**Hospital telepresence robot**

**Who needs it**
- Hospitals short of specialists, and patients whose relatives can't visit. A remote caller drives the robot to the bedside over the ward's Wi-Fi and talks through its screen.

**Volume and cost**
- 12 a year, built to order.
- €5,000 each in parts and labour, and €10,000 for all tooling.

**Size and mass**
- At most 650 mm wide, for doors 800 mm clear.
- Base at most 550 mm across, to stand between bed and locker.
- At most 50 kg.

**The call**
- A face shown life size, 200 mm tall.
- Screen centre 1.2 to 1.55 m above the floor.
- Screen turns at least 25° each way and tips at least 8° up and down on its base.

**Driving**
- At least 0.7 m/s on level floors.
- Crosses bevelled 10 mm door sills and 1:12 ramps.
- Four hours' driving with every load on; recharged within 8 hours. 24 V nominal on board.

**Safety**
- Stops by itself for obstacles and stair heads.
- A bystander can stop it.
- Without power it holds on a 1:12 ramp, yet staff can wheel it away.
- Stays standing under a 65 N push at the screen.
- No damage from 100 N at the screen's edge with the base held.

**Care**
- Wiped down with disinfectant between rooms.
- A hospital technician reaches energy store, fuses and computer with hand tools, the robot standing.

**Maker**
- A small equipment firm with machining, sheet-metal, welding, plastics and printing shops, an electronics bench, and the usual subcontractors for castings, mouldings, composites, extrusions and finishing.

# The design

**A tall screen on a small foot**

The brief pulls two ways: a screen near 1.4 m, and a base that fits beside a bed. I put the screen's centre at 1,372 mm and take 40 kg as the working mass, or 392 N.

Three loads size the structure. On a 1:12 ramp the drives must push 33 N for the slope, about 8 N for rolling and 20 N to gain speed at 0.5 m/s²: 61 N. At a sill I take three times half the weight on one wheel, about 600 N. At the screen, 100 N on the edge gives about 30 N m in turning and 15 N m in tipping.

The heavy things go low. Batteries lie on a 6 mm steel base plate, 448 mm across, with the running gear beneath. An aluminium plate would be lighter, but would raise the centre of mass, which I estimate at 424 mm.

**Keeping the driven wheels on the floor**

Two driven wheels on one line steer by their speed difference, and casters ahead and behind hold the robot up. With all six wheels fixed to the plate, front casters on a 10 mm sill would lift the drive wheels 10 × 172/312 = 5.5 mm off the floor. Leaving out the front casters cures that, but makes the axle the forward tipping edge, almost under the centre of mass.

So on each side the drive and a front caster share a rocker, and the rear casters are fixed. No spring is needed. Rubber stops let the wheel drop 8 mm or rise 6 mm.

The pivot's place is a compromise. Further back, hard braking lifts the rear casters; further forward, the tyres lose load. At 100 mm ahead of the axle the two tyres carry about 105 N of the 392. At a friction of 0.6 that gives 63 N, against the 61 N needed. The margin is thin.

The drive stands on a 6 mm steel plate and the caster hangs from another. A milled aluminium block joins them and carries the pivot bushes. All three are simple shapes at 24 a year.

**Drive line between the wheels**

Wheels of 150 mm at 100 rpm give 0.79 m/s. Each needs 61 × 0.075/2 = 2.3 N m on the ramp. A 24 V, 50 W brushed motor with a 30:1 planetary gearhead gives 3 N m rated and 6 peak. Brushed motors suit the price and need only a simple bridge each.

Both motors lie on the axle line, their tails 4 mm from the robot's centre. That leaves little length for bearings, so the wheel is dished over its bearing block. The tyre's centre then falls within 1 mm of the outer 6201 bearing's centre, so that bearing takes nearly all of the wheel load and the inner one only steadies the 12 mm shaft.

A spring-applied brake on each motor holds 0.25 × 30 = 7.5 N m at the wheel; the ramp asks 1.2. A knob on the flank pulls both brakes off through cables, without power.

**Four hours on board**

Every load on, driving included, comes to 145 W, so four hours take 580 Wh. Lead at about 35 Wh/kg, used to 80%, would weigh 21 kg and bring the robot to 54 kg. Two 12.8 V, 30 Ah LiFePO4 batteries weigh 6.6 kg and hold 768 Wh. They lie on a folded aluminium tray that slides out at the back.

**Mast and shells**

A sawn 40 × 80 mm aluminium profile, 680 mm long, carries laser-cut shelves on folded steel gussets. Dowels set the shelf heights. A welded frame would need a fixture and straightening.

The body's shells are stacked sleeves, with upright joints only at the hatch and doors, and wipe clean more easily than two long halves. Injection moulds for pieces this large would break the tooling budget, and glass-fibre lay-up costs hours on every copy. Vacuum-formed 3 mm ABS needs one mould a shape, and asks for draft and rounded corners. The router then cuts the openings. Small fittings with odd shapes are printed in PA12, with no tooling.

The price of sleeves is that all but the lowest come off only from above, after the head and neck.

**A head aimed by hand**

Two motorised head axes would add drives, encoders and cost. The caller can turn the whole robot, so staff set the screen by hand and friction holds it.

The swivel is a hollow spindle in acetal bushes, pressed by 405 N of disc springs. Two faces at a mean radius of 21.5 mm and a friction of 0.2 give 3.5 N m, and the weight of head and neck, about 6 kg, brings it to 3.7. An 8 mm pin ends the travel; 30 N m at its 31 mm radius is 970 N. The tilt pivots give about 2.2 N m, while a 5 kg head, taken at the monitor's middle 26 mm ahead of them, asks 1.3.

An 18.5 inch monitor shows a picture 230 mm high. Its steel bracket folds round an aluminium yoke.

**Seeing the stair in time**

Three infrared rangers at the front look 16° down, at the floor 692 mm from the centre; for the middle one that is 452 mm ahead of the skirt, which reaches an obstacle before the casters reach a stair. With tyres that brake at 1.6 m/s², a stop takes 0.79²/3.2 = 0.195 m, plus about 55 mm of delay. At half the grip it takes 0.79²/1.6 + 0.055 = 0.445 m. A dip of 30° would look only 219 mm ahead, too short for either stop. Ultrasonic sensors look level, a fourth ranger looks back, and four downward sensors guard the tyres.

**Wiring, assembly and service**

Power and signal cables climb beside the mast. Five cables pass through the spindle's 25 mm bore, where they only twist. Motors, casters, bearings, batteries, converters, computer, screen and cameras are bought; three circuit boards are our own.

Rockers are built on the bench and hung under the base plate. Bridge, mast, shelves and harness follow, then the shells from the bottom up, then neck and head. The battery pack, its door and the rear hatch come last.

In service, the fuse holder sits behind a rear hatch with four screws, and the two battery fuses come out with the pack. Two screws free the battery's door and tray. The computer lifts out with its fan through a front door, after two screws.

**Check against the brief**

The model doesn't yet have the cure for the 65 N push: it still has the 480 mm base and the screen's centre at 1,372 mm, and lacks the added ballast.

*Size and mass.* Width 564 mm and base 480 mm: met. Mass, about 40 kg: met by estimate, to be weighed. The cure for the 65 N push, below, takes the base to the full 550 mm and the mass to about 48 kg, so both must then be checked again.

*Call.* Picture 230 mm high, centre at 1,372 mm, ±30° of turn and ±10° of tilt: met.

*Driving.* Speed, 0.79 m/s: met by calculation. Four hours: met by calculation, 614 Wh/145 W = 4.2 h at 80% discharge; the last fifth is the reserve, as the 145 W is still to be measured. Charging, 30 Ah at 5 A: met with a charger of that rating, about 6 hours. Supply, 25.6 V: met.

*Ramps and sills.* To be tested. A ramp's foot and crest turn the rockers 3.0°, within their 4.5° and 3.3°. With the drive wheels on a 10 mm sill they would need 4.7° of the 3.3°, so the front casters lift a few millimetres while the tyres stay loaded. Grip uphill is the weak point, so the controller must be set to start gently there: without the 20 N for gaining speed, 41 N is enough.

*Stopping by itself.* To be tested. The middle ranger's 452 mm covers the 445 mm of a stop at half the grip, with little to spare. The outer two meet the floor 344 mm ahead of the skirt, so a stair head at one side is seen in time on good grip, at 250 mm, but not at half of it. Before release these two must be set to look about 13° down, to reach 445 mm; a ramp's crest is then beyond this type's 0.8 m range, so they must also become a longer-range type. Such flat beams need a test on shiny floors, and at a ramp's foot and crest, where at 16° they read about 0.37 and 0.73 m against 0.50 m on the level.

*Bystander's stop.* Met: two latching buttons in series, 992 mm up on the front and the back, each cut the drives and close the brakes. With the back one alone, someone in front would have to reach round.

*Without power.* The brakes hold the ramp six times over, but facing downhill the tyres need a friction of about 0.34: to be tested. The release knob frees both brakes for wheeling away, but the push that turns motors and gearheads backward isn't worked out yet, and has to be measured on the first pair of drives.

*65 N push.* Missed. With the casters turned the worst way, 392 × (132 − 5)/1,372 = 36 N tips it backward, and it leans onto the rocker stops sooner. To stand 65 N, the tipping edge must lie 65 × 1,372/392 + 5 = 233 mm out; the casters' swing and the skirt take another 80 mm, which makes the base about 626 mm, over the limit. Before release the base must grow to 550 mm and be squared off, which puts the edge 275 − 80 = 195 mm out, the screen's centre must come down to 1,220 mm, which the brief allows, and ballast low down must bring the robot to about 48 kg, or 471 N: 471 × (195 − 5)/1,220 = 73 N. The lean onto the rocker stops takes much of that margin; it, the rockers, the rangers' reach ahead of the wider skirt, the running time and the tyres' grip, uphill, in braking and parked, have to be worked out afresh.

*100 N at the screen's edge.* To be tested on the first head.

*Disinfectant.* To be tested on formed ABS samples.

*Service access.* Met for battery, fuses and computer. Shelves and shells take far longer.

*Cost.* Not costed, so neither limit is shown to be kept: parts and labour have to be priced against the €5,000, and the forming moulds and other tooling against the €10,000, before anything is ordered. Formed shells, flat laser-cut plates, brushed motors and the hand-set head serve it.

design.py (build123d, millimetres) builds the pieces and their assembly, and ends with product, the parts list, where each made piece names the folder of its shop programs. Its other words: bodies: what moves as one, the first standing still; joins: how the copies of a body hold; joints: a tree, each at 0 in the pose drawn; holds_by: the pair that keeps a setting, or hand, or load; stops: copies that meet at the end of a range; couples: gears, screws, belts and cables; rolls: how it runs on the floor; cables: drawn only; order: each copy with the way it comes from, and how far; show: about six seconds of the product at work; along: threaded on before the wire is fixed; yearly: how many are made in a year; spec: the ratings, loads, sizes and flows of such a product; drives: what moves each axis; unit: two parts of one bought reducer or screw. Part 1 of 4:

FILE: design.py
"""Hospital telepresence robot. The front is -y, the robot's left is +x; azimuths run from the front toward the left."""
import math
from functools import cache

from build123d import *


# Shells: outer outlines from the rim to the axis, as (radius, height over the rim, corner radius)
WALL = 3
SKIRT_Z, SKIRT_H = 114, 84  # the skirt hangs rim up
SKIRT = [(240, 0), (235.5, SKIRT_H, 14), (0, SKIRT_H)]
FLARE_Z, FLARE_H = 116, 108  # its rim stands over the skirt's, with a joint of 2
FLARE = [(238, 0), (202.5, 82, 5), (193.6, 85.5, 3), (193.2, 99, 6), (189, FLARE_H, 5), (0, FLARE_H)]
BODY_Z, BODY_H = 215, 459
BODY = [(197.5, 0), (165, 137, 900), (153.8, 260, 1500), (150.8, 429, 4), (146.7, 434, 3), (146, BODY_H, 6), (0, BODY_H)]
DRUM_Z, DRUM_H = 662, 279
DRUM = [(153, 0), (148.5, 257, 4), (143.4, 262, 3), (142.9, DRUM_H, 6), (0, DRUM_H)]  # a cylinder given draft
SHOULDER_Z, SHOULDER_H = 937, 104
SHOULDER = [(147.5, 0), (147, 9, 10), (86, SHOULDER_H, 5), (0, SHOULDER_H)]
SKIRT_OPENING, FLARE_OPENING, BODY_OPENING, DRUM_OPENING = 200, 165, 128, 111  # radii inside the flanges
SKIRT_SCREWS = (212, (0, 52, 128, 180, 232, 308))  # radius and azimuths
FLARE_SCREWS = (178, (58, 122, 238, 302))
BODY_SCREWS = (135, (45, 145, 215, 315))
DRUM_SCREWS = (118, (25, 110, 250, 335))
SHOULDER_SCREWS = [(x, y) for x in (-58, 58) for y in (-1, 22)]  # under the neck

# Light strips
STRIP_W, STRIP_T, STRIP_GAP, GROOVE_W = 10, 1, 10, 11
LED, LED_H, LED_PITCH = 5, 1.4, 1000 / 60
LOW_RING_Z, MIDDLE_RING_Z, TOP_RING_Z = 208.8, 655.5, 930.5
STRIP_WATTS = {"low ring": 8.6, "middle ring": 6.5, "top ring": 6.4, "border": 11.3}  # 7.2 W a metre
LEAD_HOLE = 6  # at the back, between a strip's ends

# Openings in the shells
RANGER_Z, RANGER_SEAT, RANGER_SLOT, RANGER_EARS = 133, 214, (34, 13), 37
RANGERS = (-32.5, 0, 32.5, 180)
RANGER_DIP, RANGER_RISE = 16, 4.2  # they watch the floor 692 from the centre, for obstacles and for stairs
SONARS, SONAR_PITCH, SONAR_HOLE = (-16.5, 16.5), 26, 16.5
SONAR_SCREWS = [(-20.5, 8.2), (20.5, -8.2)]  # HC-SR04 corner holes
SONAR_HOLDER, RANGER_HOLDER = (52, 26), (52, 20)
WINDOW, WINDOW_Z, WINDOW_R = (124, 52), 528, 3
FLANK, SOCKET_Z, SWITCH_Z, PANEL_HOLE = 111, 315, 614, 19.5
RELEASE_DEPTH, RELEASE_STROKE = 34, 5.5  # the brake release, on the other flank
STOP_Z, STOP_HOLE = 992, 22.5  # IEC 60947-5-1 panel hole
VENT, VENT_Z, VENT_PITCH, VENT_COUNT = (70, 6), 840, 14, 6
DOOR_Z, DOOR_H, DOOR_EDGE, DOOR_GAP, DOOR_R, DOORWAY_R = 789, 192, 75, 1.5, 12, 3
DISH_AT, DISH_Z, DISH_BALL, DISH_DEPTH, DISH_RUN = 47, 783, 30, 6, 18
HINGE_X, HINGE_Y, HINGE_H, HINGE_LUG, HINGE_PIN, DOOR_SWING = -127, -52, 100, 9, (4, 10), 90
GOOSENECK_R, GOOSENECK_T = 29, 6
CATCH_X, CATCH_Y, CATCH_Z, MAGNET, MAGNET_SUNK = 113, -78, 840, (6, 3), 0.4
HATCH_Z, HATCH_H, HATCH_EDGE, HATCH_GAP = 435, 360, 95, 1.5  # at the back, over the fuses and the motor driver
HATCH_SCREWS, HATCH_MARGIN, HATCH_LUG = (140, 220), 10, (30, 44, 5.5)
BAY, BAY_EDGE, BAY_GAP = (202, 83.5, 10), 158, 1  # the battery bay's mouth in the back of the flare: width, height and corner
BAY_SCREWS, BAY_POST, BAY_SEAT = [(-78, 196), (78, 196)], (15, 10), 6  # they hold the bay's door and the tray

# Chassis
PLATE_R, PLATE_Z, PLATE_T, STEEL_T = 224, 109, 6, 3  # the running gear hangs under the plate, and the batteries lie on it
DECK_Z, FLANGE_Z = PLATE_Z + PLATE_T, SKIRT_Z - SKIRT_H + WALL
WHEEL_WELL = (158, 77)
LEAD_WAYS, LEAD_WAY = [(114, 48), (114, -33)], 20  # for a drive's leads, and for its release cable
CLIFF_SENSORS, CLIFF_SLOT, CLIFF_RISE, CLIFF_VIEW = (205, (60, 120, 240, 300)), (30.5, 9.5), 10, (36, 28)  # ahead of and behind each tyre
PILLAR_D, PILLAR_TAP, PILLAR_L, HANGER_D, HANGER_L = 12, 12, FLARE_Z + FLARE_H - WALL - DECK_Z, 10, PLATE_Z - FLANGE_Z
BRIDGE_Z, BRIDGE_X, BRIDGE_Y, BRIDGE_FOOT, BRIDGE_FLANGE, BRIDGE_T = 252, 101, 110, 131, 75, 6
SIDE_H, SIDE_SCREWS = BRIDGE_Z - BRIDGE_T - DECK_Z, [(85, y) for y in (-100, -32, 32, 100)]
BRIDGE_BOLTS, DECK_WAY = [(118, -90), (118, 90)], (128, 44, 10)

# Battery pack: two 12.8 V 30 Ah LiFePO4 blocks lie base to base on a tray that slides out at the back
BATTERY, LUG, BOOT, BOOT_GRIP = (181, 77, 167), (78, 26), (24, 23, 23), 0.06
MAT, MAT_X, MAT_SQUEEZE = (40, 64, 6), 50, 2
TRAY_W, TRAY_T, TRAY_WALL, TRAY_ENDS, TONGUE_W = 188, 3, (330, 26), (-198, 205), 175
KEEPERS, KEEPER = [(-30, -186), (30, -186)], (6, 4)  # shoulder screws that the tray's nose slides under
BATTERY_Y, BATTERY_Z = (MAT[2] - MAT_SQUEEZE) / 2, DECK_Z + TRAY_T
STRAP_W, STRAP_T, STRAP_STUDS = 25, 2, [(0, -181), (0, 181)]
STRAP_Y, STRAP_H, STRAP_FOOT = BATTERY_Y + BATTERY[2] + STRAP_T, BATTERY[1] + STRAP_T, STRAP_STUDS[1][1] + 7
PLUG_AT, PLUG_EARS = (-42, 182), 46

# Drives; places along the axle are measured from the robot's centre
WHEEL_D, TYRE_W, TRACK = 150, 40, 360
AXLE_Z = WHEEL_D / 2
RIM_D, RIM_T, WEB_T, HUB_D, HUB_L = 130, 5, 6, 30, 17
WEB_HOLES = (38, 6, 22)  # radius, count and diameter
GEAR_X, GEAR_D, GEAR_L, GEAR_RATIO, GEAR_PCD, GEAR_PILOT = 122, 42, 40, 30, 35, 25
MOTOR_D, MOTOR_L, BRAKE_L, ENCODER_L, TAIL_SCREWS = 45, 52, 17, 9, [(-15, 0), (15, 0)]
BRACKET_W, BRACKET_FOOT, BRACKET_SCREWS = 70, 40, [(x, z) for x in (-28, 28) for z in (-14, -31)]
LEVER_AT, LEVER_EYE, LEVER_SWING = (-16, -12.5), -42, 12  # the brake's hand release
COUPLING_X, COUPLING_D, COUPLING_L, STUB_D, STUB_FLAT = 126, 25, 28, 8, 3
CLAMP_SCREWS, CLAMP_SEAT = (130.5, 149.5), (7.5, 3.5)
BLOCK_X, BLOCK_L, BLOCK_W, BOSS_D, CHAMBER_D = 133, 24, 60, 48, 28
BLOCK_BOLTS, BLOCK_DOWELS = [(x, y) for x in (139.5, 150.5) for y in (-22, 22)], [(145, -10), (145, 10)]
SHAFT_D, BEARING_D, BEARING_W, BEARING_X, SPACER_D, SPACER_L = 12, 32, 10, 158, 17, 8  # 6201-2RS
BLOCK_END = BEARING_X + 2 * BEARING_W + SPACER_L
WHEEL_X = BLOCK_END + SPACER_L
SHAFT_X, COLLAR_D, COLLAR_L, SHAFT_END = 141, 16, 4, WHEEL_X + HUB_L - 0.5
KEY_W, KEY_L, KEY_X, KEY_SEAT, KEY_TOP = 4, 12, WHEEL_X + 8, 2.5, 7.8  # DIN 6885 A
GUARD_T, GUARD_PCD, BEARING_FLOAT, END_WASHER, LOCK_WASHER = 2, 40, 0.2, (22, 2), (7.6, 4.4, 1.8)
PRESS, SLIP = 0.01, 0.03  # on a shaft's diameter
DOWEL, DOWEL_TIGHT, DOWEL_FREE, DOWEL_SLOT, BLOCK_TAP = 4, 3.97, 4.02, 5, 14

# Running gear. On each side the drive and a front caster share a rocker, and a rear caster is fixed to the plate:
# the drive wheels stay loaded over a 13 mm sill or a 1:12 ramp, with no spring. The pivot lies so far forward
# that the tyres skid before braking can lift the rear casters. Places are the left side's.
FRONT_CASTER, REAR_CASTER, FRONT_WELL, REAR_WELL = (70, -160), (96, 152), 52, 47
CASTER_D, CASTER_W, CASTER_H, CASTER_TRAIL, CASTER_PLATE, CASTER_HOLES = 50, 20, 68, 20, (48, 2.5), 36
HAT_X, HAT_FOOT, HAT_H, HAT_SCREWS = 34, 56, PLATE_Z - CASTER_H, [(x, y) for x in (-47, 47) for y in (-14, 14)]
ROCKER_Z, ROCKER_T = 39, 6  # the face that the drive stands on
PIVOT_X, PIVOT_Y, PIVOT_Z, PIVOT_D, PIVOT_L = 114, -100, 88, 8, 60
PIVOT_BLOCK, PIVOT_NOSE, PIVOT_STEP = (51, 70, 61), 16, 24  # its nose ends ahead of the pivot, and its sole begins behind it
PIVOT_BUSH = (10, 10, 15, 1)  # seat, length, flange and its thickness
PIVOT_BOLTS, ARM_BOLTS = [(x, y) for x in (-16, 16) for y in (31, 47)], [(-16, 12), (16, 12)]  # from the pivot
CLEVIS_W, CLEVIS_EAR, CLEVIS_EYE, CLEVIS_SCREWS = 59.5, 10, PIVOT_D + 0.02, [(x, y) for x in (-13, 13) for y in (-9, 9)]
BUFFER, BUFFER_AT, PAD, PAD_X = (20, 30), (105, PIVOT_Y - 54), (10, 8.4, 3), 139  # rubber stops, on the arm and over the bearing block

# Mast, shelves and what they carry
MAST_W, MAST_D, MAST_L, MAST_Y, MAST_CORE = 80, 40, 680, 70, 20  # 40 x 80 profile, slot 8
SLOT = [(4.1, 0), (4.1, 4), (10, 4), (10, 6.5), (4.5, 12.2)]  # half a slot: across, deep
GUSSET_W, GUSSET_H, GUSSET_FLANGE, GUSSET_HOLES, GUSSET_THREADS = 72, 62, 28, (22, 48), [(17, -24), (17, 24)]
GUSSET_SCREWS = [(side * (MAST_W / 2 + x), MAST_Y + y) for side in (1, -1) for x, y in GUSSET_THREADS]
GUSSET_PIN, GUSSET_PIN_SEAT = 15, 7  # a dowel in the mast sets each shelf gusset's height
SHELF_R, SHELF_T, CABLE_NOTCH, NOTCH_AT = 141, 2, (100, 40, 8), (127, 50)
POWER_Z, CONTROL_Z, COMPUTER_Z = 385, WINDOW_Z - WINDOW[1] / 2 - WALL, BODY_Z + BODY_H - WALL  # upper faces
TOP_R, TOP_T, TOP_Z = 126, 6, BRIDGE_Z + MAST_L
PROP_D, PROP_L = 10, SHOULDER_Z + SHOULDER_H - WALL - TOP_Z - TOP_T
BUS_AT, CONTACTOR_AT, EAR_PITCH, JUNCTION_Z, JUNCTION_EARS = (5, -66), (-55, -66), 64, 170, 150
FUSE_Y, FUSE_EARS = 113, 72  # on the power shelf, just inside the hatch
POWER_WAYS, CONTROL_WAYS, TOP_WAYS = ([(-90, -50), (90, -50)], 44), ([(-92, -70)], 20), ([(88, 30)], 20)  # cable holes: places and diameter
CONVERTERS_AT = [(52, -2), (0, -2), (-52, -2)]  # 19 V, 12 V, 5 V
BOARD_T, BOARD_MARGIN, STANDOFF_L = 1.6, 4, 10
DRIVER, DRIVER_Z, DRIVER_PLATE, DRIVER_NUTS = (110, 70), 315, (126, 76), [(-25, -MAST_CORE), (25, MAST_CORE)]  # upright on the mast's back, facing the hatch
CONTROLLER, CONTROLLER_AT = (100, 70), (-35, -20)
LIGHTS, LIGHTS_AT = (56, 50), (62, -20)
DRIVER_PLUGS = {"supply": (0, 27), "left motor": (30, -27), "right motor": (-30, -27), "left brake": (8, -29), "right brake": (-8, -29), "stop": (-0.5, 4), "command": (-49, -12)}
COMMAND_CORES = ["GND", "ENABLE", "RIGHT_SENSE", "RIGHT_PWM", "RIGHT_PHASE", "SUPPLY_SENSE", "BRAKE", "LEFT_SENSE", "LEFT_PWM", "LEFT_PHASE"]
CONTROLLER_PLUGS = {"sensors": (-20, 28), "left encoder": (-43, 12), "right encoder": (-43, -10), "command": (-18, -28), "supply": (12, 29), "serial": (31, 29), "lights": (44, 0), "guards": (22, -29)}
LIGHTS_PLUGS = {"supply": (0, -19), "command": (-22, 0), "low ring": (-9, 19), "middle ring": (9, 19), "top ring": (22, 8), "border": (22, -8)}
COMPUTER, COMPUTER_AT, COMPUTER_FEET, ANTENNA_L = (112, 117, 48), (-14, -44), (90, 95, 10), 90
COMPUTER_PORTS, PORT_Z, PLUG_ROOM = [19 * k - 47.5 for k in range(6)], 34, 54  # on its left side: sound, webcam, screen, depth camera, controller, supply
CARRIER, CARRIER_SCREWS, CARRIER_WELL = (148, 120, 28), [(-66, 0), (66, 0)], (96.5, 101.5, 3)  # computer, fan and filter lift out on it through the door
FAN, FAN_T, FAN_HOLES, FAN_BORE, FILTER_T = 80, 25, 71.5, 76, 4  # 80 mm fan
HOOD_BACK, HOOD_R, CAMERA, CAMERA_RISE = -96, 148, (120, 26, 36), 13
HOOD_SCREWS, CAMERA_SCREWS = [(-50, -85), (50, -85)], (-30, 30)

# Head swivel
SWIVEL_Y, SWIVEL_RANGE = 22, 30
HOUSING_D, HOUSING_L, HOUSING_FLANGE, HOUSING_COLLAR, BUSH_D = 52, 96, (80, 10), 14, 40
HOUSING_SCREWS = (33, (0, 115, 245))  # uneven, so that the stop comes to the front
JOURNAL_D, BUSH_L, BUSH_FLANGE, BUSH_PLAY, BUSH_PRESS = 36, 20, (50, 2), 0.2, 0.1  # pressing closes a bush's bore by as much
SPINDLE_BORE, SPINDLE_HEAD, SPINDLE_FLANGE, SPINDLE_PILOT, SPINDLE_PCD, SPINDLE_THREAD = 25, (52, 16), (78, 7), (32, 3), 42, (35, 1.5)
SHIM, SWIVEL_DISC, RING_NUT = (52, 35.1, 1), (51.5, 35.5, 1.8, 2), (50, 11)  # three nested springs press with 405 N, for 3.7 N m of friction
LAND_L, THREAD_L, RELIEF = 3.7, 9, (32.6, 3)
JOURNAL_L = HOUSING_L + 2 * BUSH_FLANGE[1] - 1
SPINDLE_Z = TOP_Z + HOUSING_L + BUSH_FLANGE[1]  # underside of its head
STOP_PIN, STOP_PIN_R, STOP_PIN_SEAT, STOP_PIN_HOLE, STOP_SLOT_W = (8, 20), 31, 12, 7.97, 8.6
SHOULDER_HOLE = SPINDLE_HEAD[0] + 2

# Neck
NECK_Z, NECK_TOP, NECK_W, NECK_FRONT, NECK_SIDE, NECK_T, NECK_BEND = 1043, 1219, 152, -8, 26, 1.5, 3.5
NECK_BACK, NECK_SLANT, NECK_RETURN, NECK_DROP = 54, 40, 28, 4
NECK_SCREWS_Z, BACK_SCREW_X, SLANT_SCREW = (1078, 1180), 28, 18
FOOT_Z, FOOT, FOOT_SCREW, FOOT_TAP = SPINDLE_Z + SPINDLE_HEAD[1], (88, 46, 16), 14, 15
YOKE_T, YOKE_BEND, YOKE_THROAT, YOKE_BLEND, YOKE_EYE = 4, 5, 37, 80, 12
YOKE_W = FOOT[0] + 2 * YOKE_T

# Head; its pieces lie with x across, y up and z toward the front, or toward the back for the rear cover
HEAD_W, HEAD_H, HEAD_R, HEAD_EDGE, HEAD_Z, HEAD_FRONT, BEZEL_D, HEAD_DRAFT = 564, 302, 14, 5, 1372, -10, 18.7, 3
SCREEN, SCREEN_R, BORDER, BORDER_R = (436, 236), 2, (539, 266), 8
MONITOR, ACTIVE, VESA, SOCKET_BOX = (456, 262, 14), (410, 230), 75, (115, -60, 70, 90, 18)  # 18.5 inch panel, VESA 75
FRAME, FRAME_T, FRAME_CORNER = (540, 290), 2, 20  # the corner is that of its windows
FRAME_Y = HEAD_FRONT + WALL + MONITOR[2]
COVER_Y = FRAME_Y + FRAME_T
RAIL_X, RAIL_SCREWS = 250, (-120, -40, 40, 120)
HUMP, HUMP_DROP, HUMP_H, HUMP_R, HUMP_EDGE, HUMP_DRAFT, YOKE_GAP = (420, 256), 14, 74, 60, 12, 12, (106, 69)
SPEAKER_X, SPEAKER_D, SPEAKER_HOLES, GRILLE = 128, 57, 46, ((28, 4), (42, 4), (46, 4), (42, 4), (28, 4))
AMPLIFIER_AT, AMPLIFIER_EARS, BORDER_LEAD = (-120, 55), 60, (-110, -BORDER[1] / 2)
TILT_Y, TILT_RANGE, TILT_BOLT, TILT_THREAD, TILT_BUSH, FRICTION = 26, 10, (8, 12), 6, 11, (22, 2)
TILT_STOP, TILT_STOP_AT, TILT_STOP_HOLE, TILT_STOP_HEAD, TILT_SLOT_W, EAR_BACK, BRACKET_H = 30, 20, 4.1, 7, 7.6, 52, 96
PERCH, PERCH_SCREWS, PERCH_Z = (44, 46, 5), [(-13, 138), (13, 138)], HEAD_Z + HEAD_H / 2 + 0.5
WEBCAM, WEBCAM_AT, WEBCAM_PITCH, WEBCAM_FOOT, WEBCAM_SCREW_Y = (95, 23, 40), (-68, 1564), 30, (34, -36, 44, 6), 30
WEBCAM_HINGE, WEBCAM_BARREL, WEBCAM_RANGE = (-15, -28), (16, 40), (-40, 10)  # under its body, from the lens
GROMMET_X, GROMMET_H, GROMMET_D = 30, 26, 16

PITCH = {3: 0.5, 4: 0.7, 5: 0.8, 6: 1, 8: 1.25}
CLEAR = {3: 3.4, 4: 4.5, 5: 5.5, 6: 6.6, 8: 9}
SINK = {3: 6.8, 5: 11.3}  # ISO 10642 heads
CLINCH = {3: (4.2, 6.3, 1.5), 4: (5.4, 7.9, 2), 5: (6.4, 8.7, 2)}  # shank, body, height
ON, UNDER = (Align.CENTER, Align.CENTER, Align.MIN), (Align.CENTER, Align.CENTER, Align.MAX)
UP, DOWN, FRONT, BACK, LEFT, RIGHT = (0, 0, 1), (0, 0, -1), (0, -1, 0), (0, 1, 0), (1, 0, 0), (-1, 0, 0)


# ---- Ways of building that several pieces share

def sin(angle):
    return math.sin(math.radians(angle))


def cos(angle):
    return math.cos(math.radians(angle))


def tan(angle):
    return math.tan(math.radians(angle))


def polar(radius, azimuth):
    return radius * sin(azimuth), -radius * cos(azimuth)


def ring_of(radius, azimuths):
    return [polar(radius, a) for a in azimuths]


def circle_of(diameter, count=4, start=45):
    return [polar(diameter / 2, start + 360 * k / count) for k in range(count)]


def corners(width, depth, at=(0, 0)):
    return [(at[0] + a * width / 2, at[1] + b * depth / 2) for a in (-1, 1) for b in (-1, 1)]


def board_holes(size, at=(0, 0)):
    return corners(size[0] - 2 * BOARD_MARGIN, size[1] - 2 * BOARD_MARGIN, at)


def ears_of(at):
    return [(at[0], at[1] + side * EAR_PITCH / 2) for side in (-1, 1)]


def moved(points, at):
    return [(at[0] + x, at[1] + y) for x, y in points]


def left_and_right(points):
    """The left side's points, then their mirror images."""
    return [*points, *((-x, y) for x, y in points)]


def both_sides(points):
    return [*((-x, y) for x, y in points[::-1]), *points]


def facing(point, way):
    return Plane(point, z_dir=way).location


def outward(azimuth, radius, z):
    """A place round the body, with z pointing out and y up."""
    return Rot(0, 0, azimuth) * Location((0, -radius, z), (90, 0, 0))


def beside(rows, gap):
    """The outline that runs a gap to the left of this one, with its corner radii."""
    ways = [(Vector(*b[:2]) - Vector(*a[:2])).normalized() for a, b in zip(rows, rows[1:])]
    out = []
    for row, a, b in zip(rows, [ways[0], *ways], [*ways, ways[-1]]):
        point = Vector(*row[:2]) + Vector(-a.Y - b.Y, a.X + b.X) * (gap / (1 + a.dot(b)))
        out.append((point.X, point.Y, *(r - gap * math.copysign(1, a.cross(b).Z) for r in row[2:])))
    return out


def rounded_line(rows):
    return FilletPolyline(*(row[:2] for row in rows), radius=[row[2] for row in rows[1:-1]])


def lining(rows):
    """The inner outline of a shell, level with the outer one at the rim."""
    (r0, h0), (r1, h1, *corner), *rest = beside(rows, WALL)
    return [(r0 - h0 * (r1 - r0) / (h1 - h0), 0), (r1, h1, *corner), *rest]


def solid_of(rows):
    """All that an outline encloses as it goes round the axis."""
    with BuildPart() as part:
        with BuildSketch(Plane.XZ):
            with BuildLine():
                rounded_line(rows)
                Polyline(rows[-1], (0, rows[0][1]), rows[0])
            make_face()
        revolve(axis=Axis.Z)
    return part.part


def shell_of(rows):
    with BuildPart() as part:
        add(solid_of(rows))
        add(solid_of(lining(rows)), mode=Mode.SUBTRACT)
    return part.part


def skin_at(rows, height):
    """A shell's outer radius at a height over its rim, and how far it leans in there."""
    with BuildLine():
        outline = rounded_line(rows)
    edge = next(e for e in outline.edges() if e.bounding_box().min.Y <= height < e.bounding_box().max.Y)
    point = edge.find_intersection_points(Axis((0, height, 0), (1, 0, 0)))[0]
    way = edge.tangent_at(point)
    return point.X, -math.degrees(math.atan(way.X / way.Y))


def on_skin(rows, height, azimuth):
    """A place on a shell, with z square to its skin."""
    radius, lean = skin_at(rows, height)
    return outward(azimuth, radius, height) * Rot(-lean, 0, 0)


def folded(points, thickness, radius):
    """The section of a bent sheet: one face runs through the points, and the metal lies to its left."""
    middle = beside(points, thickness / 2)
    middle = [middle[0], *((*p, radius + thickness / 2) for p in middle[1:-1]), middle[-1]]
    one, other = beside(middle, thickness / 2), beside(middle, -thickness / 2)
    with BuildSketch() as section:
        with BuildLine():
            rounded_line(one)
            rounded_line(other)
            Line(one[0], other[0])
            Line(one[-1], other[-1])
        make_face()
    return section.sketch


def turned(*rows):
    """A round piece from its half section: (diameter, z), or (diameter, z, chamfer)."""
    points = [Vector(row[0] / 2, row[1]) for row in rows]
    outline = []
    for k, (row, point) in enumerate(zip(rows, points)):
        outline += [point + (points[(k + side) % len(rows)] - point).normalized() * row[2] for side in (-1, 1)] if len(row) > 2 else [point]
    with BuildPart() as part:
        with BuildSketch(Plane.XZ):
            Polygon(*outline, align=None)
        revolve(axis=Axis.Z)
    return part.part


def tube(outside, inside, length):
    return turned((inside, 0), (outside, 0), (outside, length), (inside, length))


def bore(places, diameter, depth):
    """Holes down from each place."""
    with Locations(*places):
        Cylinder(diameter / 2, depth, align=UNDER, mode=Mode.SUBTRACT)


def tap(places, size, depth):
    """Blind tapped holes down from each place, with the drill's run-on."""
    core, run_on = size - PITCH[size], depth + 2 * PITCH[size]
    hole = turned((0, 0), (0, -run_on - 0.3 * core), (core, -run_on), (core, -depth), (size, -depth), (size, 0))
    with Locations(*places):
        add(hole, mode=Mode.SUBTRACT)


def pierce(points, diameter):
    """Holes in a sketch."""
    with Locations(*points):
        Circle(diameter / 2, mode=Mode.SUBTRACT)


def at_height(points, z):
    return [Pos(x, y, z) for x, y in points]


def from_below(points, z):
    return [Location((x, y, z), (180, 0, 0)) for x, y in points]



def skirt_opening():
    """Drawn as seen from above, then turned over with the skirt, which is formed crown up."""
    with BuildSketch() as opening:
        Circle(SKIRT_OPENING)
        RectangleRounded(TRACK + TYRE_W + 12, 2 * WHEEL_WELL[1], 8)
        for caster, well in ((FRONT_CASTER, FRONT_WELL), (REAR_CASTER, REAR_WELL)):
            with Locations(*left_and_right([caster])):
                Circle(well)
        with Locations(*CLIFF_PLACES):
            RectangleRounded(*CLIFF_VIEW, 5)
        mirror(about=Plane.XZ, mode=Mode.REPLACE)
    return opening.sketch


def make_skirt():
    with BuildPart() as part:
        add(shell_of(SKIRT))
        with BuildSketch(Plane.XY.offset(SKIRT_H)):
            add(skirt_opening())
        extrude(amount=-2 * WALL, mode=Mode.SUBTRACT)
        bore(at_height(ring_of(*SKIRT_SCREWS), SKIRT_H), CLEAR[5], WALL)
    return part.part


def sonar_holes():
    return [outward(a, FLARE[0][0], RANGER_Z - FLARE_Z) * Pos(side * SONAR_PITCH / 2, 0) for a in SONARS for side in (-1, 1)]


def lead_hole(rows, height):
    return on_skin(rows, height, 180) * Pos(0, 0, 0.5)


PANEL_PARTS = [(SWITCH_Z, FLANK), (SOCKET_Z, FLANK), (SWITCH_Z, -FLANK)]  # main switch, charge socket, brake release
PANEL_SEATS = [on_skin(BODY, z - BODY_Z, azimuth) for z, azimuth in PANEL_PARTS]
STOP_SEATS = [on_skin(SHOULDER, STOP_Z - SHOULDER_Z, a) for a in (180, 0)]  # back and front


def ranger_slots(azimuths):
    with BuildPart() as slots:
        with BuildSketch(*(Plane(outward(a, RANGER_SEAT, RANGER_Z - FLARE_Z)) for a in azimuths)):
            SlotOverall(*RANGER_SLOT)
        extrude(amount=30)
    return slots.part


def bay_mouth(gap):
    """Open toward the flare's rim."""
    width, high, corner = BAY
    with BuildPart() as mouth:
        with BuildSketch(Plane.XZ.offset(-BAY_EDGE)):
            RectangleRounded(width - 2 * gap, 2 * (high - gap), corner - gap)
        extrude(amount=-100)
    return mouth.part


def make_flare():
    with BuildPart() as part:
        add(shell_of(FLARE))
        bore([(0, 0, FLARE_H)], 2 * FLARE_OPENING, 2 * WALL)
        bore(at_height(ring_of(*FLARE_SCREWS), FLARE_H), CLEAR[5], WALL)
        add(ranger_slots(RANGERS[:-1]), mode=Mode.SUBTRACT)
        add(bay_mouth(0), mode=Mode.SUBTRACT)
        bore(sonar_holes(), SONAR_HOLE, 25)
        bore([lead_hole(FLARE, LOW_RING_Z - FLARE_Z)], LEAD_HOLE, 2 * WALL)
    return part.part


def make_lower_body():
    with BuildPart() as part:
        add(shell_of(BODY))
        bore([(0, 0, BODY_H)], 2 * BODY_OPENING, 2 * WALL)
        bore(at_height(ring_of(*BODY_SCREWS), BODY_H), CLEAR[4], WALL)
        with BuildSketch(Plane(outward(0, 120, WINDOW_Z - BODY_Z))):
            RectangleRounded(*WINDOW, WINDOW_R)
        extrude(amount=40, mode=Mode.SUBTRACT)
        with BuildSketch(Plane.YZ):
            with Locations((HATCH_EDGE, HATCH_Z - BODY_Z)):
                RectangleRounded(120, HATCH_H, DOORWAY_R, align=(Align.MIN, Align.CENTER))
        extrude(amount=BODY[0][0], both=True, mode=Mode.SUBTRACT)
        bore([seat * Pos(0, 0, 1) for seat in PANEL_SEATS], PANEL_HOLE, 2 * WALL)
        bore([lead_hole(BODY, MIDDLE_RING_Z - BODY_Z)], LEAD_HOLE, 2 * WALL)
    return part.part


HATCH_SEATS = [on_skin(BODY, HATCH_Z - BODY_Z + end * (HATCH_H / 2 - HATCH_MARGIN), a) for end in (1, -1) for a in HATCH_SCREWS]


def make_hatch():
    with BuildPart() as part:
        add(shell_of(BODY))
        with Locations((0, HATCH_EDGE + HATCH_GAP, HATCH_Z - BODY_Z)):
            Box(2 * BODY[0][0], 120, HATCH_H - 2 * HATCH_GAP, align=(Align.CENTER, Align.MIN, Align.CENTER), mode=Mode.INTERSECT)
        with Locations(*HATCH_SEATS):
            CounterSinkHole(CLEAR[3] / 2, SINK[3] / 2, 2 * WALL, 90)
    return part.part


def doorway():
    """Seen from the side."""
    with BuildSketch() as side:
        with Locations((-DOOR_EDGE, DOOR_Z - DRUM_Z)):
            RectangleRounded(100, DOOR_H, DOORWAY_R, align=(Align.MAX, Align.CENTER))
    return side.sketch


def vents():
    with BuildSketch() as slots:
        with GridLocations(0, VENT_PITCH, 1, VENT_COUNT):
            SlotOverall(*VENT)
    return slots.sketch


def make_drum():
    with BuildPart() as part:
        add(shell_of(DRUM))
        bore([(0, 0, DRUM_H)], 2 * DRUM_OPENING, 2 * WALL)
        bore(at_height(ring_of(*DRUM_SCREWS), DRUM_H), CLEAR[4], WALL)
        extrude(Plane.YZ * doorway(), amount=DRUM[0][0], both=True, mode=Mode.SUBTRACT)
        extrude(outward(180, 130, VENT_Z - DRUM_Z) * vents(), amount=30, mode=Mode.SUBTRACT)
        bore([lead_hole(DRUM, TOP_RING_Z - DRUM_Z)], LEAD_HOLE, 2 * WALL)
    return part.part


def finger_dish(grow):
    with BuildPart() as part:
        with BuildSketch(Plane.YZ):
            SlotCenterToCenter(DISH_RUN, 2 * (DISH_BALL + grow), rotation=90)
            split(bisect_by=Plane.YZ)
        revolve(axis=Axis.Z)
    centre = skin_at(DRUM, DISH_Z - DRUM_Z)[0] + DISH_BALL - DISH_DEPTH
    return Rot(0, 0, DISH_AT) * Pos(0, -centre, DISH_Z - DRUM_Z) * Rot(0, 0, 180) * part.part


@cache
def behind_door():
    with BuildPart() as part:
        add(solid_of(lining(DRUM)))
        add(finger_dish(WALL), mode=Mode.SUBTRACT)
    return part.part


def door_outline():
    with BuildSketch() as outline:
        with Locations((0, DOOR_Z - DRUM_Z)):
            RectangleRounded(2 * math.sqrt(DRUM[0][0] ** 2 - (DOOR_EDGE + DOOR_GAP) ** 2), DOOR_H - 2 * DOOR_GAP, DOOR_R)
    return outline.sketch


def make_door():
    with BuildPart() as part:
        add(solid_of(DRUM))
        add(finger_dish(0), mode=Mode.SUBTRACT)
        add(behind_door(), mode=Mode.SUBTRACT)
        extrude(Plane.XZ.offset(DOOR_EDGE + DOOR_GAP) * door_outline(), amount=100, mode=Mode.INTERSECT)
    return part.part


def make_shoulder():
    with BuildPart() as part:
        add(shell_of(SHOULDER))
        bore([(0, SWIVEL_Y, SHOULDER_H)], SHOULDER_HOLE, 2 * WALL)
        with Locations(*at_height(SHOULDER_SCREWS, SHOULDER_H)):
            CounterSinkHole(CLEAR[3] / 2, SINK[3] / 2, WALL, 90)
        bore([seat * Pos(0, 0, 1) for seat in STOP_SEATS], STOP_HOLE, 2 * WALL)
    return part.part


def pillow(size, corner, height, draft, edge, less=0):
    """A drafted block on z = 0 with its upper edge rounded, made smaller all round by less."""
    inset = less / cos(draft)
    with BuildPart() as part:
        with BuildSketch():
            RectangleRounded(size[0] - 2 * inset, size[1] - 2 * inset, corner - inset)
        extrude(amount=height - less, taper=draft)
        fillet(part.edges().group_by(Axis.Z)[-1], edge - less)
    return part.part


def border_band(width):
    with BuildSketch() as band:
        RectangleRounded(BORDER[0] + width, BORDER[1] + width, BORDER_R / 2 + width / 2)
        RectangleRounded(BORDER[0] - width, BORDER[1] - width, 1, mode=Mode.SUBTRACT)
    return band.sketch


def make_bezel():
    with BuildPart() as part:
        add(pillow((HEAD_W, HEAD_H), HEAD_R, BEZEL_D, HEAD_DRAFT, HEAD_EDGE))
        add(pillow((HEAD_W, HEAD_H), HEAD_R, BEZEL_D, HEAD_DRAFT, HEAD_EDGE, WALL), mode=Mode.SUBTRACT)
        with BuildSketch(Plane.XY.offset(BEZEL_D)):
            RectangleRounded(*SCREEN, SCREEN_R)
        extrude(amount=-WALL, mode=Mode.SUBTRACT)
        extrude(Plane.XY.offset(BEZEL_D) * border_band(GROOVE_W), amount=-STRIP_T, mode=Mode.SUBTRACT)
        bore(at_height([BORDER_LEAD], BEZEL_D), LEAD_HOLE, WALL)
    return part.part


def cover_form(less):
    """The rear cover's hump on a slab; z points to the back."""
    with BuildPart() as part:
        with Locations((0, -HUMP_DROP)):
            add(pillow(HUMP, HUMP_R, HUMP_H, HUMP_DRAFT, HUMP_EDGE, less))
        with Locations((0, 0, WALL - less)):
            Box(HEAD_W + 40, HEAD_H + 40, 2 * WALL, align=UNDER)
        root = [e for e in part.edges().filter_by_position(Axis.Z, WALL - less - 0.1, WALL - less + 0.1) if abs(e.center().X) < HEAD_W / 2 and abs(e.center().Y) < HEAD_H / 2]
        fillet(root, 4 + less)
    return part.part


def cover_outline():
    with BuildSketch() as outline:
        RectangleRounded(HEAD_W - 1, HEAD_H - 1, HEAD_R)
    return outline.sketch


def grilles():
    with BuildSketch() as slots:
        for k, slot in enumerate(GRILLE):
            with Locations(*((side * SPEAKER_X, -HUMP_DROP + 8 * (k - 2)) for side in (-1, 1))):
                SlotOverall(*slot)
    return slots.sketch


def yoke_gap():
    """Seen from below: x across, y toward the back."""
    with BuildSketch() as gap:
        RectangleRounded(YOKE_GAP[0], 2 * YOKE_GAP[1], 7)
    return gap.sketch


COVER_SCREWS = [(side * RAIL_X, y) for side in (1, -1) for y in RAIL_SCREWS]
SPEAKER_SCREWS = [p for side in (1, -1) for p in corners(SPEAKER_HOLES, SPEAKER_HOLES, (side * SPEAKER_X, -HUMP_DROP))]
GROMMET_PLACE = Location((-GROMMET_X, HUMP[1] / 2 - HUMP_DROP - GROMMET_H * tan(HUMP_DRAFT), GROMMET_H), (HUMP_DRAFT - 90, 0, 0))


def make_rear_cover():
    with BuildPart() as part:
        add(cover_form(0))
        add(cover_form(WALL), mode=Mode.SUBTRACT)
        extrude(cover_outline(), amount=HUMP_H + 1, mode=Mode.INTERSECT)
        extrude(Plane.XZ.offset(90) * yoke_gap(), amount=HEAD_H / 2, mode=Mode.SUBTRACT)
        extrude(Plane.XY.offset(HUMP_H) * grilles(), amount=-WALL, mode=Mode.SUBTRACT)
        bore(at_height(COVER_SCREWS + PERCH_SCREWS, WALL), CLEAR[4], WALL)
        bore(at_height(SPEAKER_SCREWS, HUMP_H), CLEAR[3], WALL)
        bore([GROMMET_PLACE * Pos(0, 0, 1)], GROMMET_D, 2 * WALL)
    return part.part


# ---- Printed fittings

def ranger_seat(azimuth):
    return outward(azimuth, RANGER_SEAT, RANGER_Z + RANGER_RISE) * Rot(RANGER_DIP, 0, 0)


def sonar_seat(azimuth):
    return outward(azimuth, RANGER_SEAT, RANGER_Z)


def sensor_holder(size, seat):
    """A block that lies against the inside of the flare; the sensor bears on z = 0."""
    with BuildPart() as part:
        with BuildSketch():
            RectangleRounded(*size, 3)
        extrude(amount=35)
        add(seat.inverse() * Pos(0, 0, FLARE_Z) * solid_of(lining(FLARE)), mode=Mode.INTERSECT)
    return part.part


def make_ranger_holder():
    with BuildPart() as part:
        add(sensor_holder(RANGER_HOLDER, ranger_seat(0)))
        with BuildSketch():
            RectangleRounded(*CLIFF_SLOT, 1)
        extrude(amount=35, mode=Mode.SUBTRACT)
        bore(from_below([(-RANGER_EARS / 2, 0), (RANGER_EARS / 2, 0)], 0), 2.3, 9)
    return part.part


def make_sonar_holder():
    with BuildPart() as part:
        add(sensor_holder(SONAR_HOLDER, sonar_seat(0)))
        bore(from_below([(-SONAR_PITCH / 2, 0), (SONAR_PITCH / 2, 0)], 0), SONAR_HOLE, 25)
        bore(from_below(SONAR_SCREWS, 0), 1.7, 5.7)
    return part.part


def make_battery_door():  # it carries the rear ranger, and its two posts stand on the tray
    foot, (post, socket) = BATTERY_Z - FLARE_Z, BAY_POST
    with BuildPart() as part:
        with Locations(*at_height(BAY_SCREWS, foot)):
            Cylinder(post / 2, BAY[1], align=ON)
        add(solid_of(FLARE), mode=Mode.INTERSECT)
        add(shell_of(FLARE))
        add(bay_mouth(BAY_GAP), mode=Mode.INTERSECT)
        add(ranger_slots(RANGERS[-1:]), mode=Mode.SUBTRACT)
        with Locations(*at_height(BAY_SCREWS, FLARE_H)):
            CounterBoreHole(CLEAR[5] / 2, socket / 2, FLARE_H - foot - BAY_SEAT, FLARE_H)
    return part.part


def hatch_lug(seat, end):
    """Bonded behind the hatchway's upper (1) or lower (-1) edge; its origin is the hatch screw's seat."""
    width, high, thick = HATCH_LUG
    with BuildPart() as part:
        with BuildSketch(Plane.XY.offset(-WALL - thick)):
            with Locations((0, end * (high / 2 - HATCH_MARGIN))):
                RectangleRounded(width, high, 4)
            pierce([(0, 0)], 4)
        extrude(amount=2 * thick)
        add(seat.inverse() * solid_of(lining(BODY)), mode=Mode.INTERSECT)
    return part.part


def make_upper_hatch_lug():
    return hatch_lug(HATCH_SEATS[0], 1)


def make_lower_hatch_lug():
    return hatch_lug(HATCH_SEATS[2], -1)


HOOD = (WINDOW[0] + 2 * WALL, WINDOW[1] + 2 * WALL)


def make_camera_hood():
    with BuildPart() as part:
        with BuildSketch(Plane.XZ.offset(-HOOD_BACK - WALL)):
            with Locations((0, HOOD[1] / 2)):
                Rectangle(*HOOD)
        extrude(amount=HOOD_R)
        with Locations((0, HOOD_BACK, WALL)):
            Box(WINDOW[0], HOOD_R, WINDOW[1], align=(Align.CENTER, Align.MAX, Align.MIN), mode=Mode.SUBTRACT)
        Cylinder(HOOD_R, HOOD[1], align=ON, mode=Mode.INTERSECT)
        with BuildSketch():  # lugs
            with Locations(*HOOD_SCREWS):
                RectangleRounded(16, 20, 2)
            pierce(HOOD_SCREWS, CLEAR[3])
        extrude(amount=WALL)
        bore([facing((x, HOOD_BACK + WALL, HOOD[1] / 2 + CAMERA_RISE), BACK) for x in CAMERA_SCREWS], CLEAR[3], WALL)
        bore([facing((0, HOOD_BACK + WALL, HOOD[1] / 2 + CAMERA_RISE), BACK)], 18, WALL)
    return part.part


def drum_room(x, y, z):
    """The inside of the drum, from a place in it."""
    return Pos(-x, -y, DRUM_Z - z) * solid_of(lining(DRUM))


def make_hinge_bracket():
    reach = HINGE_H / 2 + 0.3
    with BuildPart() as part:
        with BuildSketch(Plane.XY.offset(-reach - HINGE_LUG)):
            with Locations((-12, 2)):
                RectangleRounded(36, 30, 6)
            pierce([(0, 0)], HINGE_PIN[0] + 0.3)
        extrude(amount=2 * (reach + HINGE_LUG))
        with Locations((-8, 0)):
            Box(30, 60, 2 * reach, align=(Align.MIN, Align.CENTER, Align.CENTER), mode=Mode.SUBTRACT)
        with Locations((0, -3)):
            Box(60, 30, 2 * reach, align=(Align.CENTER, Align.MAX, Align.CENTER), mode=Mode.SUBTRACT)
        add(drum_room(HINGE_X, HINGE_Y, DOOR_Z), mode=Mode.INTERSECT)
    return part.part


HINGE_ENDS = [Pos(0, 0, HINGE_H / 2), *from_below([(0, 0)], -HINGE_H / 2)]


def make_hinge_arm():  # a gooseneck that swings round the jamb and stops on it
    inside = skin_at(DRUM, DOOR_Z + HINGE_H / 2 - DRUM_Z)[0] - WALL
    jamb = Vector(-math.sqrt(inside ** 2 - DOOR_EDGE ** 2) - HINGE_X, -DOOR_EDGE - HINGE_Y)
    link = math.degrees(math.atan2(jamb.Y, jamb.X) + math.asin(GOOSENECK_T / 2 / jamb.length)) + DOOR_SWING
    with BuildPart() as part:
        with BuildSketch(Plane.XY.offset(-HINGE_H / 2)):
            with BuildLine(mode=Mode.PRIVATE):
                neck = CenterArc((0, 0), GOOSENECK_R, -84, link + 84)
            SlotArc(neck, GOOSENECK_T)
            SlotCenterPoint((GOOSENECK_R / 2 * cos(link), GOOSENECK_R / 2 * sin(link)), (0, 0), GOOSENECK_T)
            Circle(4.5)
            Polygon((-2, -26), (-2, -50), (19, -50), (19, -44), (8, -26), align=None)
        extrude(amount=HINGE_H)
        bore(HINGE_ENDS, 4, 9)
        add(drum_room(HINGE_X, HINGE_Y, DOOR_Z), mode=Mode.INTERSECT)
    return part.part


def magnet_block(side):
    """Bonded inside the drum (1) or the door (-1); the magnet lies a little under the face y = 0, so that the pair holds with 4.5 N."""
    with BuildPart() as part:
        with Locations((-8, 0)):
            Box(40, 24, 18, align=(Align.MIN, Align.MIN if side > 0 else Align.MAX, Align.CENTER))
        add(drum_room(CATCH_X, CATCH_Y, CATCH_Z), mode=Mode.INTERSECT)
        bore([facing((0, 0, 0), (0, -side, 0))], MAGNET[0] + 0.2, MAGNET[1] + MAGNET_SUNK)
    return part.part


def make_catch_block():
    return magnet_block(1)


def make_door_block():
    return magnet_block(-1)

def make_bezel_rail():
    with BuildPart() as part:
        with BuildSketch():
            RectangleRounded(20, 2 * RAIL_SCREWS[-1] + 14, 5)
        extrude(amount=WALL)
        with Locations(*((0, y) for y in RAIL_SCREWS)):
            Cylinder(6, MONITOR[2], align=ON)
        Box(3, 2 * RAIL_SCREWS[-1], 9, align=ON)
        bore([(0, y, MONITOR[2]) for y in RAIL_SCREWS], 5, 10)
    return part.part


def make_webcam_perch():
    """Its origin is where its shelf meets the rear cover."""
    width, depth, thick = PERCH
    tail = WEBCAM_FOOT[2] - COVER_Y - WALL
    with BuildPart() as part:
        with BuildSketch(Plane.YZ):
            Polygon((0, 0), (0, -24), (4, -24), (4, -thick), (depth, -thick), (depth, 0), (tail + 2, 12), (tail - 12, 12), (tail - 24, 0), align=None)
        extrude(amount=width / 2, both=True)
        fillet(part.edges().filter_by(Axis.X).group_by(Axis.Z)[-1], 8)
        with Locations((0, tail + 0.3, 0)):
            Box(WEBCAM_FOOT[0] + 0.6, depth, 20, align=(Align.CENTER, Align.MAX, Align.MIN), mode=Mode.SUBTRACT)
        bore([(0, WEBCAM_SCREW_Y - COVER_Y - WALL)], 6.8, thick)
        bore([facing((x, 4, HEAD_Z + y - PERCH_Z), BACK) for x, y in PERCH_SCREWS], CLEAR[4], 4)
    return part.part


# ---- Chassis

def mirrored(points):
    """The left side's points, and the right side's, which are half a turn on."""
    return [*points, *((-x, -y) for x, y in points)]


CLIFF_PLACES = [Location((*polar(CLIFF_SENSORS[0], a), 0), (0, 0, a)) for a in CLIFF_SENSORS[1]]
CLIFF_SCREWS = [tuple((place * Pos(side * RANGER_EARS / 2, 0)).position)[:2] for place in CLIFF_PLACES for side in (-1, 1)]
HAT_PLACES = [Location((x, y, 0), (0, 0, math.degrees(math.atan2(-x, y)))) for x, y in left_and_right([REAR_CASTER])]
REAR_SCREWS = [tuple((place * Pos(x, y)).position)[:2] for place in HAT_PLACES for x, y in HAT_SCREWS]
PIVOTS = left_and_right([(PIVOT_X, PIVOT_Y)])
PIVOT_SCREWS = [p for at in PIVOTS for p in moved(CLEVIS_SCREWS, at)]


def make_base_plate():
    with BuildPart() as part:
        with BuildSketch():
            Circle(PLATE_R)
            with PolarLocations(WHEEL_WELL[0] + 50, 2):
                RectangleRounded(100, 2 * WHEEL_WELL[1], 5, mode=Mode.SUBTRACT)
            with Locations(*CLIFF_PLACES):
                RectangleRounded(*CLIFF_SLOT, 1, mode=Mode.SUBTRACT)
            pierce(left_and_right(LEAD_WAYS), LEAD_WAY)
            pierce(CLIFF_SCREWS, 3)
            pierce(REAR_SCREWS + PIVOT_SCREWS + KEEPERS + BAY_SCREWS, 5)
            pierce(mirrored(BRIDGE_BOLTS), 6)
            pierce(ring_of(*FLARE_SCREWS), CLEAR[5])
        extrude(amount=PLATE_T)
        with Locations(*at_height(ring_of(*SKIRT_SCREWS), PLATE_T)):
            CounterSinkHole(CLEAR[5] / 2, SINK[5] / 2, PLATE_T, 90)
    return part.part


def hat(half_width, height, foot, thickness):
    """A section that stands on two outward feet."""
    x, top = half_width - thickness, height - thickness
    return folded([(-foot, 0), (-x, 0), (-x, top), (x, top), (x, 0), (foot, 0)], thickness, thickness)


MAST_CORES = [(-MAST_CORE, 0), (MAST_CORE, 0)]
MAST_BOLTS = [(x, MAST_Y) for x, _ in MAST_CORES]
SWITCHGEAR_SCREWS = ears_of(BUS_AT) + ears_of(CONTACTOR_AT)
JUNCTION_SCREWS = [facing((BRIDGE_X, side * JUNCTION_EARS / 2, JUNCTION_Z - DECK_Z), LEFT) for side in (-1, 1)]


def make_bridge_side():
    """The left one, arched over the drive's leads."""
    with BuildPart() as part:
        x, top = BRIDGE_X - STEEL_T, SIDE_H - STEEL_T
        extrude(Plane.XZ * folded([(BRIDGE_FLANGE, top), (x, top), (x, 0), (BRIDGE_FOOT, 0)], STEEL_T, STEEL_T), amount=BRIDGE_Y, both=True)
        with BuildSketch(Plane.YZ):
            RectangleRounded(136, 64, 12)
            with Locations((0, 94)):
                RectangleRounded(140, 36, 10)
        extrude(amount=BRIDGE_FOOT, mode=Mode.SUBTRACT)
        bore(at_height(BRIDGE_BOLTS, STEEL_T), CLEAR[6], STEEL_T)
        bore(at_height(SIDE_SCREWS, SIDE_H), CLINCH[5][0], STEEL_T)
        bore(JUNCTION_SCREWS, 3, STEEL_T)
    return part.part


def make_bridge_deck():
    with BuildPart() as part:
        with BuildSketch():
            RectangleRounded(2 * BRIDGE_X, 2 * BRIDGE_Y, 6)
            RectangleRounded(*DECK_WAY, mode=Mode.SUBTRACT)
            pierce(MAST_BOLTS, CLEAR[8])
            pierce(GUSSET_SCREWS + mirrored(SIDE_SCREWS), CLEAR[5])
            pierce(SWITCHGEAR_SCREWS, 3)
        extrude(amount=-BRIDGE_T)
    return part.part


def make_battery_strap():
    with BuildPart() as part:
        extrude(Plane.YZ * hat(STRAP_Y, STRAP_H, STRAP_FOOT, STRAP_T), amount=STRAP_W / 2, both=True)
        bore(at_height(STRAP_STUDS, STRAP_T), CLEAR[4], STRAP_T)
    return part.part


PLUG_STUDS = moved([(-PLUG_EARS / 2, 0), (PLUG_EARS / 2, 0)], PLUG_AT)


def make_battery_tray():
    half, (length, high), (nose, tail) = TRAY_W / 2, TRAY_WALL, TRAY_ENDS
    with BuildPart() as part:
        extrude(Plane.XZ * folded([(-half, high), (-half, 0), (half, 0), (half, high)], TRAY_T, TRAY_T), amount=tail + 1, both=True)
        with BuildSketch():
            Rectangle(TRAY_W + 2, length)
            with Locations((0, tail)):
                RectangleRounded(TONGUE_W, tail, 6, align=(Align.CENTER, Align.MAX))
            Polygon(*both_sides([(TONGUE_W / 2, 0), (TONGUE_W / 2, -STRAP_Y), (TONGUE_W / 4, nose)])[::-1], align=None)
            for x, y in KEEPERS:
                with Locations((x, y + KEEPER[0] / 2)):
                    RectangleRounded(KEEPER[0] + 0.6, 30, KEEPER[0] / 2, align=(Align.CENTER, Align.MAX), mode=Mode.SUBTRACT)
                Polygon((x, y), (x - 8, nose - 1), (x + 8, nose - 1), align=None, mode=Mode.SUBTRACT)
            with GridLocations(0, BATTERY[2], 1, 2):
                RectangleRounded(110, 110, 15, mode=Mode.SUBTRACT)
            pierce(STRAP_STUDS, 4)
            pierce(PLUG_STUDS, 3)
            pierce(BAY_SCREWS, CLEAR[5])
        extrude(amount=high, mode=Mode.INTERSECT)
    return part.part


def make_battery_mat():
    """Drawn unsqueezed; it presses the two batteries apart into their strap."""
    with BuildPart() as part:
        with BuildSketch():
            RectangleRounded(*MAT[:2], 5)
        extrude(amount=MAT[2])
    return part.part


def pillar(diameter, length, top_thread):
    with BuildPart() as part:
        Cylinder(diameter / 2, length, align=ON)
        tap(from_below([(0, 0)], 0), 5, PILLAR_TAP)
        tap([(0, 0, length)], top_thread, PILLAR_TAP)
    return part.part


def make_flare_pillar():
    return pillar(PILLAR_D, PILLAR_L, 5)


def make_shoulder_pillar():
    return pillar(PROP_D, PROP_L, 3)


def make_skirt_hanger():
    return pillar(HANGER_D, HANGER_L, 5)


# ---- Running gear

CASTER_SCREWS = corners(CASTER_HOLES, CASTER_HOLES)
MOUNT_SCREWS = [(GEAR_X + z, x) for x, z in BRACKET_SCREWS]
ROCKER_BOLTS, ARM_SCREWS = (moved(points, (PIVOT_X, PIVOT_Y)) for points in (PIVOT_BOLTS, ARM_BOLTS))
STEP_Y, STEP_H = PIVOT_Y + PIVOT_STEP, CASTER_H + ROCKER_T - ROCKER_Z


def make_caster_bracket():
    """It hangs by its feet, at z = 0."""
    with BuildPart() as part:
        extrude(Plane.XZ * hat(HAT_X, HAT_H, HAT_FOOT, STEEL_T), amount=CASTER_PLATE[0] / 2, both=True)
        bore(at_height(HAT_SCREWS, STEEL_T), CLEAR[5], STEEL_T)
        bore(at_height(CASTER_SCREWS, HAT_H), CLEAR[5], STEEL_T)
    return part.part


def make_drive_plate():
    """The left one; turned over, it is the right one."""
    inner, outer, back, front = GEAR_X - BRACKET_FOOT, BLOCK_X + BLOCK_L, BRACKET_W / 2, STEP_Y - 6
    with BuildPart() as part:
        with BuildSketch():
            Polygon((inner, back), (inner, -back), (PIVOT_X - PIVOT_BLOCK[0] / 2, front), (PIVOT_X + PIVOT_BLOCK[0] / 2, front), (outer, -back), (outer, back), align=None)
            fillet(vertices(), 4)
            pierce(MOUNT_SCREWS, 5)
            pierce(BLOCK_DOWELS, DOWEL_TIGHT)
            pierce(BLOCK_BOLTS + ROCKER_BOLTS, CLEAR[6])
        extrude(amount=ROCKER_T)
    return part.part


def make_caster_arm():
    """The left one; turned over, it is the right one."""
    (x, y), half, root, wide = FRONT_CASTER, CASTER_PLATE[0] / 2 + 2, STEP_Y - 0.5, PIVOT_BLOCK[0] / 2
    with BuildPart() as part:
        with BuildSketch():
            Polygon((PIVOT_X - wide, root), (x - half, y + half), (x - half, y - half), (x + half, y - half), (PIVOT_X + wide, y + half), (PIVOT_X + wide, root), align=None)
            fillet(vertices(), 4)
            pierce(moved(CASTER_SCREWS, FRONT_CASTER), CLEAR[5])
            pierce(ARM_SCREWS, CLEAR[6])
            pierce([BUFFER_AT], 6)
        extrude(amount=ROCKER_T)
    return part.part


PIVOT_ENDS = [facing((side * PIVOT_BLOCK[0] / 2, 0, PIVOT_Z - ROCKER_Z), (side, 0, 0)) for side in (1, -1)]


def make_pivot_block():
    """The drive plate is bolted under its sole, and the caster arm under its nose; its origin lies under the pivot."""
    width, depth, high = PIVOT_BLOCK
    with BuildPart() as part:
        with Locations((0, -PIVOT_NOSE)):
            Box(width, depth, high, align=(Align.CENTER, Align.MIN, Align.MIN))
            Box(width, PIVOT_NOSE + PIVOT_STEP, STEP_H, align=(Align.CENTER, Align.MIN, Align.MIN), mode=Mode.SUBTRACT)
        with Locations(*PIVOT_ENDS):
            CounterSinkHole(PIVOT_BUSH[0] / 2, PIVOT_BUSH[0] / 2 + 0.5, width / 2, 90)
        tap(from_below(PIVOT_BOLTS, 0), 6, BLOCK_TAP)
        tap(from_below(ARM_BOLTS, STEP_H), 6, BLOCK_TAP)
    return part.part


CLEVIS_DROP = PLATE_Z - PIVOT_Z


def make_pivot_clevis():
    """Its web lies under the base plate, at z = 0."""
    half, wide, low = CLEVIS_W / 2, PIVOT_NOSE, -CLEVIS_DROP - CLEVIS_EAR
    with BuildPart() as part:
        extrude(Plane.XZ * folded([(half, low), (half, 0), (-half, 0), (-half, low)], STEEL_T, STEEL_T), amount=wide, both=True)
        with BuildSketch(Plane.YZ):
            with Locations((0, low)):
                Rectangle(2 * wide, 1 - low, align=(Align.CENTER, Align.MIN))
            fillet(vertices().group_by(Axis.Y)[0], CLEVIS_EAR)
            pierce([(0, -CLEVIS_DROP)], CLEVIS_EYE)
        extrude(amount=CLEVIS_W, both=True, mode=Mode.INTERSECT)
        bore(CLEVIS_SCREWS, CLEAR[5], STEEL_T)
    return part.part


# ---- Drives; z runs out along the axle and y is up

AXLE_H, BLOCK_TOP = AXLE_Z - ROCKER_Z, BOSS_D / 2 + 1


def make_motor_bracket():
    with BuildPart() as part:
        section = folded([(-BRACKET_FOOT, -AXLE_H), (STEEL_T, -AXLE_H), (STEEL_T, AXLE_H)], STEEL_T, STEEL_T)
        extrude(Plane.ZY * section, amount=BRACKET_W / 2, both=True)
        with BuildSketch():
            with Locations((0, 25)):
                Rectangle(BRACKET_W, 2 * AXLE_H, align=(Align.CENTER, Align.MAX))
            fillet(vertices().group_by(Axis.Y)[-1], 22)
            pierce([(0, 0)], GEAR_PILOT + 0.2)
            pierce(circle_of(GEAR_PCD), CLEAR[4])
        extrude(amount=BRACKET_FOOT + 1, both=True, mode=Mode.INTERSECT)
        bore([facing((x, STEEL_T - AXLE_H, z), BACK) for x, z in BRACKET_SCREWS], CLEAR[5], STEEL_T)
    return part.part


def block_outline():
    with BuildSketch() as outline:
        with Locations((0, -AXLE_H)):
            Rectangle(BLOCK_W, AXLE_H + BLOCK_TOP, align=(Align.CENTER, Align.MIN))
        fillet(outline.vertices().group_by(Axis.Y)[-1], 22)
    return outline.sketch


BLOCK_H, SEAT_Z, KEY_HOLE = BLOCK_END - BLOCK_X, BEARING_X - BEARING_FLOAT - BLOCK_X, 6
GUARD_SCREWS, GUARD_TAP, DOWEL_DEPTH = circle_of(GUARD_PCD, 3, 0), 8, 8
KEY_WAY = facing((CLAMP_SEAT[0], BLOCK_TOP, CLAMP_SCREWS[1] - BLOCK_X), BACK)  # a hex key reaches the coupling here


def in_sole(points):
    return [facing((y, -AXLE_H, x - BLOCK_X), FRONT) for x, y in points]


def make_bearing_block():
    with BuildPart() as part:
        extrude(block_outline(), amount=BLOCK_L)
        Cylinder(BOSS_D / 2, BLOCK_H, align=ON)
        add(turned((0, 0), (CHAMBER_D, 0), (CHAMBER_D, SEAT_Z), (BEARING_D, SEAT_Z), (BEARING_D, BLOCK_H - 0.5), (BEARING_D + 1, BLOCK_H), (0, BLOCK_H)), mode=Mode.SUBTRACT)
        tap(at_height(GUARD_SCREWS, BLOCK_H), 3, GUARD_TAP)
        tap(in_sole(BLOCK_BOLTS), 6, BLOCK_TAP)
        hole, slot = in_sole(BLOCK_DOWELS)
        bore([hole], DOWEL_FREE, DOWEL_DEPTH)
        with BuildSketch(Plane(slot.position, x_dir=LEFT, z_dir=FRONT)):  # one dowel places the block, and the other, in a slot, only aims it
            SlotOverall(DOWEL_SLOT, DOWEL_FREE)
        extrude(amount=-DOWEL_DEPTH, mode=Mode.SUBTRACT)
        bore([KEY_WAY], KEY_HOLE, BLOCK_TOP)
    return part.part


SHAFT_STEPS = [(STUB_D - SLIP, BEARING_X - COLLAR_L - SHAFT_X), (COLLAR_D, BEARING_X - SHAFT_X), (SHAFT_D + PRESS, BLOCK_END - SHAFT_X), (SHAFT_D - SLIP, SHAFT_END - SHAFT_X)]
FLAT_L, SHAFT_TAP = 11, 12
